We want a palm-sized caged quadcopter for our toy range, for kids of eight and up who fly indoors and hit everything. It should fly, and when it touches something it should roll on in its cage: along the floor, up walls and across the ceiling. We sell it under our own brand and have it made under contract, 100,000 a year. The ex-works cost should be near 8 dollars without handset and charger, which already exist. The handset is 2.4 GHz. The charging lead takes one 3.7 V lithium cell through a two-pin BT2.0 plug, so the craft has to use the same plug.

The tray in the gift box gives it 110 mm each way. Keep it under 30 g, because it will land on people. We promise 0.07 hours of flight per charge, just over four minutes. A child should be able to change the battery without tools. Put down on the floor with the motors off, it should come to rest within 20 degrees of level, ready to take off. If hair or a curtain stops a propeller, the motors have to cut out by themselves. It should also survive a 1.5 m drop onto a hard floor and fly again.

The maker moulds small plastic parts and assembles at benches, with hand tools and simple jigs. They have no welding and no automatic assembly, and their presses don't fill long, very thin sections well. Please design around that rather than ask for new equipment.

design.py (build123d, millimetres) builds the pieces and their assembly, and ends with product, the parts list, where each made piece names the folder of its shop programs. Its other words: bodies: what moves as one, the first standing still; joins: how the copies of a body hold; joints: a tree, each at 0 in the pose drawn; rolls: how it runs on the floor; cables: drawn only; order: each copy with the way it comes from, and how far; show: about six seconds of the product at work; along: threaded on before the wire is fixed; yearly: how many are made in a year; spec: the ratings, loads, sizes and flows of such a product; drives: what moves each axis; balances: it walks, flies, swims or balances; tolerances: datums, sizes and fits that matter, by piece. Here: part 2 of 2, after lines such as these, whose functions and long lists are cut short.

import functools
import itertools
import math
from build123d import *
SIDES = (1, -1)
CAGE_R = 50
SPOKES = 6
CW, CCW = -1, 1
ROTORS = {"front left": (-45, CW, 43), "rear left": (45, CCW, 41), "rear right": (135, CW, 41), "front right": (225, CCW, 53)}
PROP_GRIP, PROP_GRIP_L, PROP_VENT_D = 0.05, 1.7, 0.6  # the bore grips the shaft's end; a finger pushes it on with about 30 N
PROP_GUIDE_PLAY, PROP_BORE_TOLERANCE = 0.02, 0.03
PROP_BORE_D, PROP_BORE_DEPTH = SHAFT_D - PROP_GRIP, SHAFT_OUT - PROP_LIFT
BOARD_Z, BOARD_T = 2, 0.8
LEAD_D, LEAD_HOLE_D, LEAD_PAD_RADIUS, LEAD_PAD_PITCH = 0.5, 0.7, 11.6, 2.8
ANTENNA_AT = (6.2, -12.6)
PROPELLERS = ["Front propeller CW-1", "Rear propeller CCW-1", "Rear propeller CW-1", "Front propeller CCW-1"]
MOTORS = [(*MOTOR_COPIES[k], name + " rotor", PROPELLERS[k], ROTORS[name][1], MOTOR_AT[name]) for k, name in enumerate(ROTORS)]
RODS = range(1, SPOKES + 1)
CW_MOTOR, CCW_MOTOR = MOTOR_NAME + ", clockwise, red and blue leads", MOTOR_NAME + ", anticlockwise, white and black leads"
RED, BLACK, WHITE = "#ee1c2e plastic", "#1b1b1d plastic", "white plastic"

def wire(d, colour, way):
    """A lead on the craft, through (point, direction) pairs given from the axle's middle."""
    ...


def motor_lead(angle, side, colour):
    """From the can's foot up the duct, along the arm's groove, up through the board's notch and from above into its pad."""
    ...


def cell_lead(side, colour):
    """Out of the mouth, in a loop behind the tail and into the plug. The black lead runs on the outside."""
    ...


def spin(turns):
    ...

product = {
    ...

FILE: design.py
    "pieces": {
        "Frame": {"folder": "frame", "material": "PA6", "finish": BLACK},
        "Axle": {"folder": "axle", "material": "stainless steel 304", "finish": "stainless steel"},  # hard-drawn wire
        "Canopy": {"folder": "canopy", "material": "ABS", "finish": RED},
        "Lower body": {"folder": "lower_body", "material": "ABS", "finish": RED},
        "Control board": {"folder": "control_board", "material": "FR4", "finish": "green"},
        "Insulator": {"folder": "insulator", "material": "PET", "finish": "clear"},
        "Front propeller CW": {"folder": "propeller_cw", "material": "PA6", "finish": WHITE},
        "Front propeller CCW": {"folder": "propeller_ccw", "material": "PA6", "finish": WHITE},
        "Rear propeller CW": {"folder": "propeller_cw", "material": "PA6", "finish": BLACK},
        "Rear propeller CCW": {"folder": "propeller_ccw", "material": "PA6", "finish": BLACK},
        "Cage wheel": {"folder": "cage_wheel", "material": "PA6", "finish": RED},
        "Hub sleeve": {"folder": "hub_sleeve", "material": "acetal (POM)", "finish": BLACK},
        "Rod fitting": {"folder": "rod_fitting", "material": "PA6", "finish": BLACK},
        "Cross rod": {"bought": "pultruded carbon-fibre rod 1 x 43.4", "material": "carbon fibre", "finish": BLACK, "grams": 0.053},
        **{f"Motor can{kind}": {"bought": name, "material": "steel, nickel plated", "finish": "nickel", "grams": 1.6} for kind, name in (("", CW_MOTOR), (" CCW", CCW_MOTOR))},
        **{f"Motor shaft{kind}": {"bought": name, "material": "stainless steel", "finish": "steel", "grams": 0.087} for kind, name in (("", CW_MOTOR), (" CCW", CCW_MOTOR))},
        "Battery cell": {"bought": "lithium polymer pouch cell 651725, 3.7 V, 200 mAh, 25C, with protection board, leads and pull tab", "material": "foil pouch, lithium polymer", "finish": "silver foil", "grams": 5.6},
        "Battery socket": {"bought": "BT2.0 right-angle header socket, 2 pins, through-hole, 9 A", "material": "nylon, gold-plated brass", "finish": WHITE, "grams": 0.16},
        "Battery plug": {"bought": "BT2.0 friction plug, 2 pins, 9 A", "material": "nylon, gold-plated brass", "finish": WHITE, "grams": 0.18},
        "Screw": {"bought": "TAPPING 1.2x4"},
    },
    "bodies": {
        "craft": ["Frame-1"],
        "cage": ["Cage wheel-1", "Cage wheel-2", *[f"Cross rod-{k}" for k in RODS], *[f"Rod fitting-{k + end}" for end in (0, SPOKES) for k in RODS]],
        **{joint: [shaft, prop] for _, shaft, joint, prop, *_ in MOTORS},
    },
    "joins": [
        ["Frame-1", "Axle-1", "overmould"],
        ["Battery socket-1", "Control board-1", "solder"],
        ["Battery plug-1", "Battery socket-1", "press"],  # by friction alone; it is pulled after each flight, and goes into the USB charging lead
        ["Insulator-1", "Frame-1", "glue"],  # by its own adhesive
        ["Battery cell-1", "Lower body-1", "snap"],  # a fingernail on the tongue's tab frees it
        *[[can, "Frame-1", "snap"] for can, *_ in MOTORS],
        *[[prop, shaft, "press"] for _, shaft, _, prop, *_ in MOTORS],
        *[[f"Hub sleeve-{k}", "Axle-1", "press"] for k in (1, 2)],
        *[[f"Hub sleeve-{k}", f"Cage wheel-{k}", "snap"] for k in (1, 2)],
        *[[f"Rod fitting-{k + end}", f"Cross rod-{k}", "glue"] for end in (0, SPOKES) for k in RODS],
        *[[f"Rod fitting-{k + end}", f"Cage wheel-{wheel}", "snap"] for wheel, end in ((1, 0), (2, SPOKES)) for k in RODS],
    ],
    "joints": [
        {"name": "cage", "type": "hinge", "on": "craft", "moves": "cage", "at": [0, 0, CAGE_R], "axis": [1, 0, 0]},
        *[{"name": joint, "type": "hinge", "on": "craft", "moves": joint, "at": list(at), "axis": [0, 0, 1]} for _, _, joint, _, _, at in MOTORS],
    ],
    # The speed is the motor's with little load. At full throttle its propeller holds it near 33,000 rpm, at 0.5 mN m, and lifts 12 gf
    "drives": [{"joint": joint, "by": [can, shaft], "rated": 0.0004, "peak": 0.0007, "speed": 270000} for can, shaft, joint, *_ in MOTORS],
    "rolls": {"along": [0, -1, 0], "wheels": [["cage", "Cage wheel-1", "Cage wheel-2"]]},
    "balances": True,  # it flies; at rest the craft hangs level under its axle
    # VBAT: the cell, 3.7 V, 5 A lasting, through its protection board, its red and black lead, the plug, J1 (9 A) and the shunt R16. Pulling the plug is the off switch.
    #   Each motor takes 0.8 A at full throttle, 1 A at its peak torque and 2.4 A if blocked, through its own pair of leads, switched on the low side by Q1 to Q4 (5.7 A each).
    #   The two nose LEDs take 12 mA each.
    # +3V0: regulator U4 from VBAT, 3.0 V, 40 mA: controller U1, motion sensor U2, radio U3 with its wire antenna, current amplifier U5, tail LED.
    # U1 levels the craft, and ramps the throttle so that the current in R16 stays under 4.5 A. It cuts the motors on the handset's stop, a lost signal, a low cell,
    #   or a blocked rotor: 0.5 A more than the throttle should draw, for 0.3 s. Its program is loaded through the test pads and is no part of this design
    "cables": [
        *[motor_lead(angle, side * hand, colour) for angle, hand, _ in ROTORS.values() for side, colour in zip(SIDES, ("red", "blue") if hand == CW else ("white", "black"))],
        cell_lead(-1, "red"),
        cell_lead(1, "black"),
        wire(LEAD_D, "white", [((*ANTENNA_AT, BOARD_Z + BOARD_T), (0, 0, 1)), ((6.5, -10.8, 4.7), (0.2, 1, 0)), ((8, -4, 5.2), (0, 1, 0)),
                               ((8, 6, 5.1), (0, 1, 0)), ((1, 12, 5), (-1, 0, 0))]),  # quarter-wave antenna
    ],
    "order": [
        {"put": ["Axle-1"]},
        {"put": ["Frame-1"], "from": [0, 0, 1], "travel": 15},  # moulded round the axle
        *[{"put": [f"Hub sleeve-{k}"], "from": [side, 0, 0], "travel": 10} for k, side in enumerate(SIDES, 1)],
        *[{"put": [can, shaft], "from": [0, 0, 1], "travel": 20} for can, shaft, *_ in MOTORS],  # the leads stand up in the duct, and are then laid into the groove
        {"group": "board", "steps": [{"put": ["Control board-1"]}, {"put": ["Battery socket-1"], "from": [0, 0, -1], "travel": 5}]},
        {"put": ["@board"], "from": [0, 0, 1], "travel": 15},
        {"put": ["Screw-1", "Screw-2"], "from": [0, 0, 1], "travel": 10},  # then the motor leads are soldered from above: red or white to the square pad
        {"put": ["Insulator-1"], "from": [0, 0, -1], "travel": 10},
        {"put": ["Lower body-1"], "from": [0, 0, -1], "travel": 15},
        {"put": ["Canopy-1"], "from": [0, 0, 1], "travel": 15},
        {"put": ["Screw-3", "Screw-4", "Screw-5"], "from": [0, 0, -1], "travel": 15},
        {"put": PROPELLERS, "from": [0, 0, 1], "travel": 8},  # with an anvil under each motor's can
        {"put": ["Battery cell-1"], "from": [0, 1, 0], "travel": 35},
        {"put": ["Battery plug-1"], "from": [0, 1, 0], "travel": 8},
        *[{"group": f"rod {k}", "steps": [{"put": [f"Cross rod-{k}"]}, {"put": [f"Rod fitting-{k}"], "from": [1, 0, 0], "travel": 6},
                                         {"put": [f"Rod fitting-{k + SPOKES}"], "from": [-1, 0, 0], "travel": 6}]} for k in RODS],
        {"group": "basket", "steps": [{"put": ["Cage wheel-1"]}, *[{"put": [f"@rod {k}"], "from": [-1, 0, 0], "travel": 10} for k in RODS]]},
        {"put": ["@basket"], "from": [1, 0, 0], "travel": 75},
        {"put": ["Cage wheel-2"], "from": [-1, 0, 0], "travel": 25},  # the rim springs, so the hub and then each boss are pinched home in turn
    ],
    "show": [
        {"light": True, "move": spin(3), "seconds": 1},
        {"move": {"roll": 200, **spin(13)}, "seconds": 2.5, "steady": True},
        {"move": {"roll": 0, **spin(23)}, "seconds": 2.5, "steady": True},
    ],
    # Friction alone holds the propellers, so their bores are gauged
    "tolerances": {prop.removesuffix("-1"): {"features": [{"at": [0, 0, PROP_BORE_DEPTH - PROP_GRIP_L / 2], "d": PROP_BORE_D, "size": [-PROP_BORE_TOLERANCE, PROP_BORE_TOLERANCE]}]}
                   for prop in PROPELLERS},
    # The flying mass is an estimate
    "spec": {"size": [95, 100, 100], "grams": 26.5, "volts": 3.7, "watts": 10, "run_hours": 0.07, "use": "toy", "drop_mm": 1500, "rpm": 45000},
}
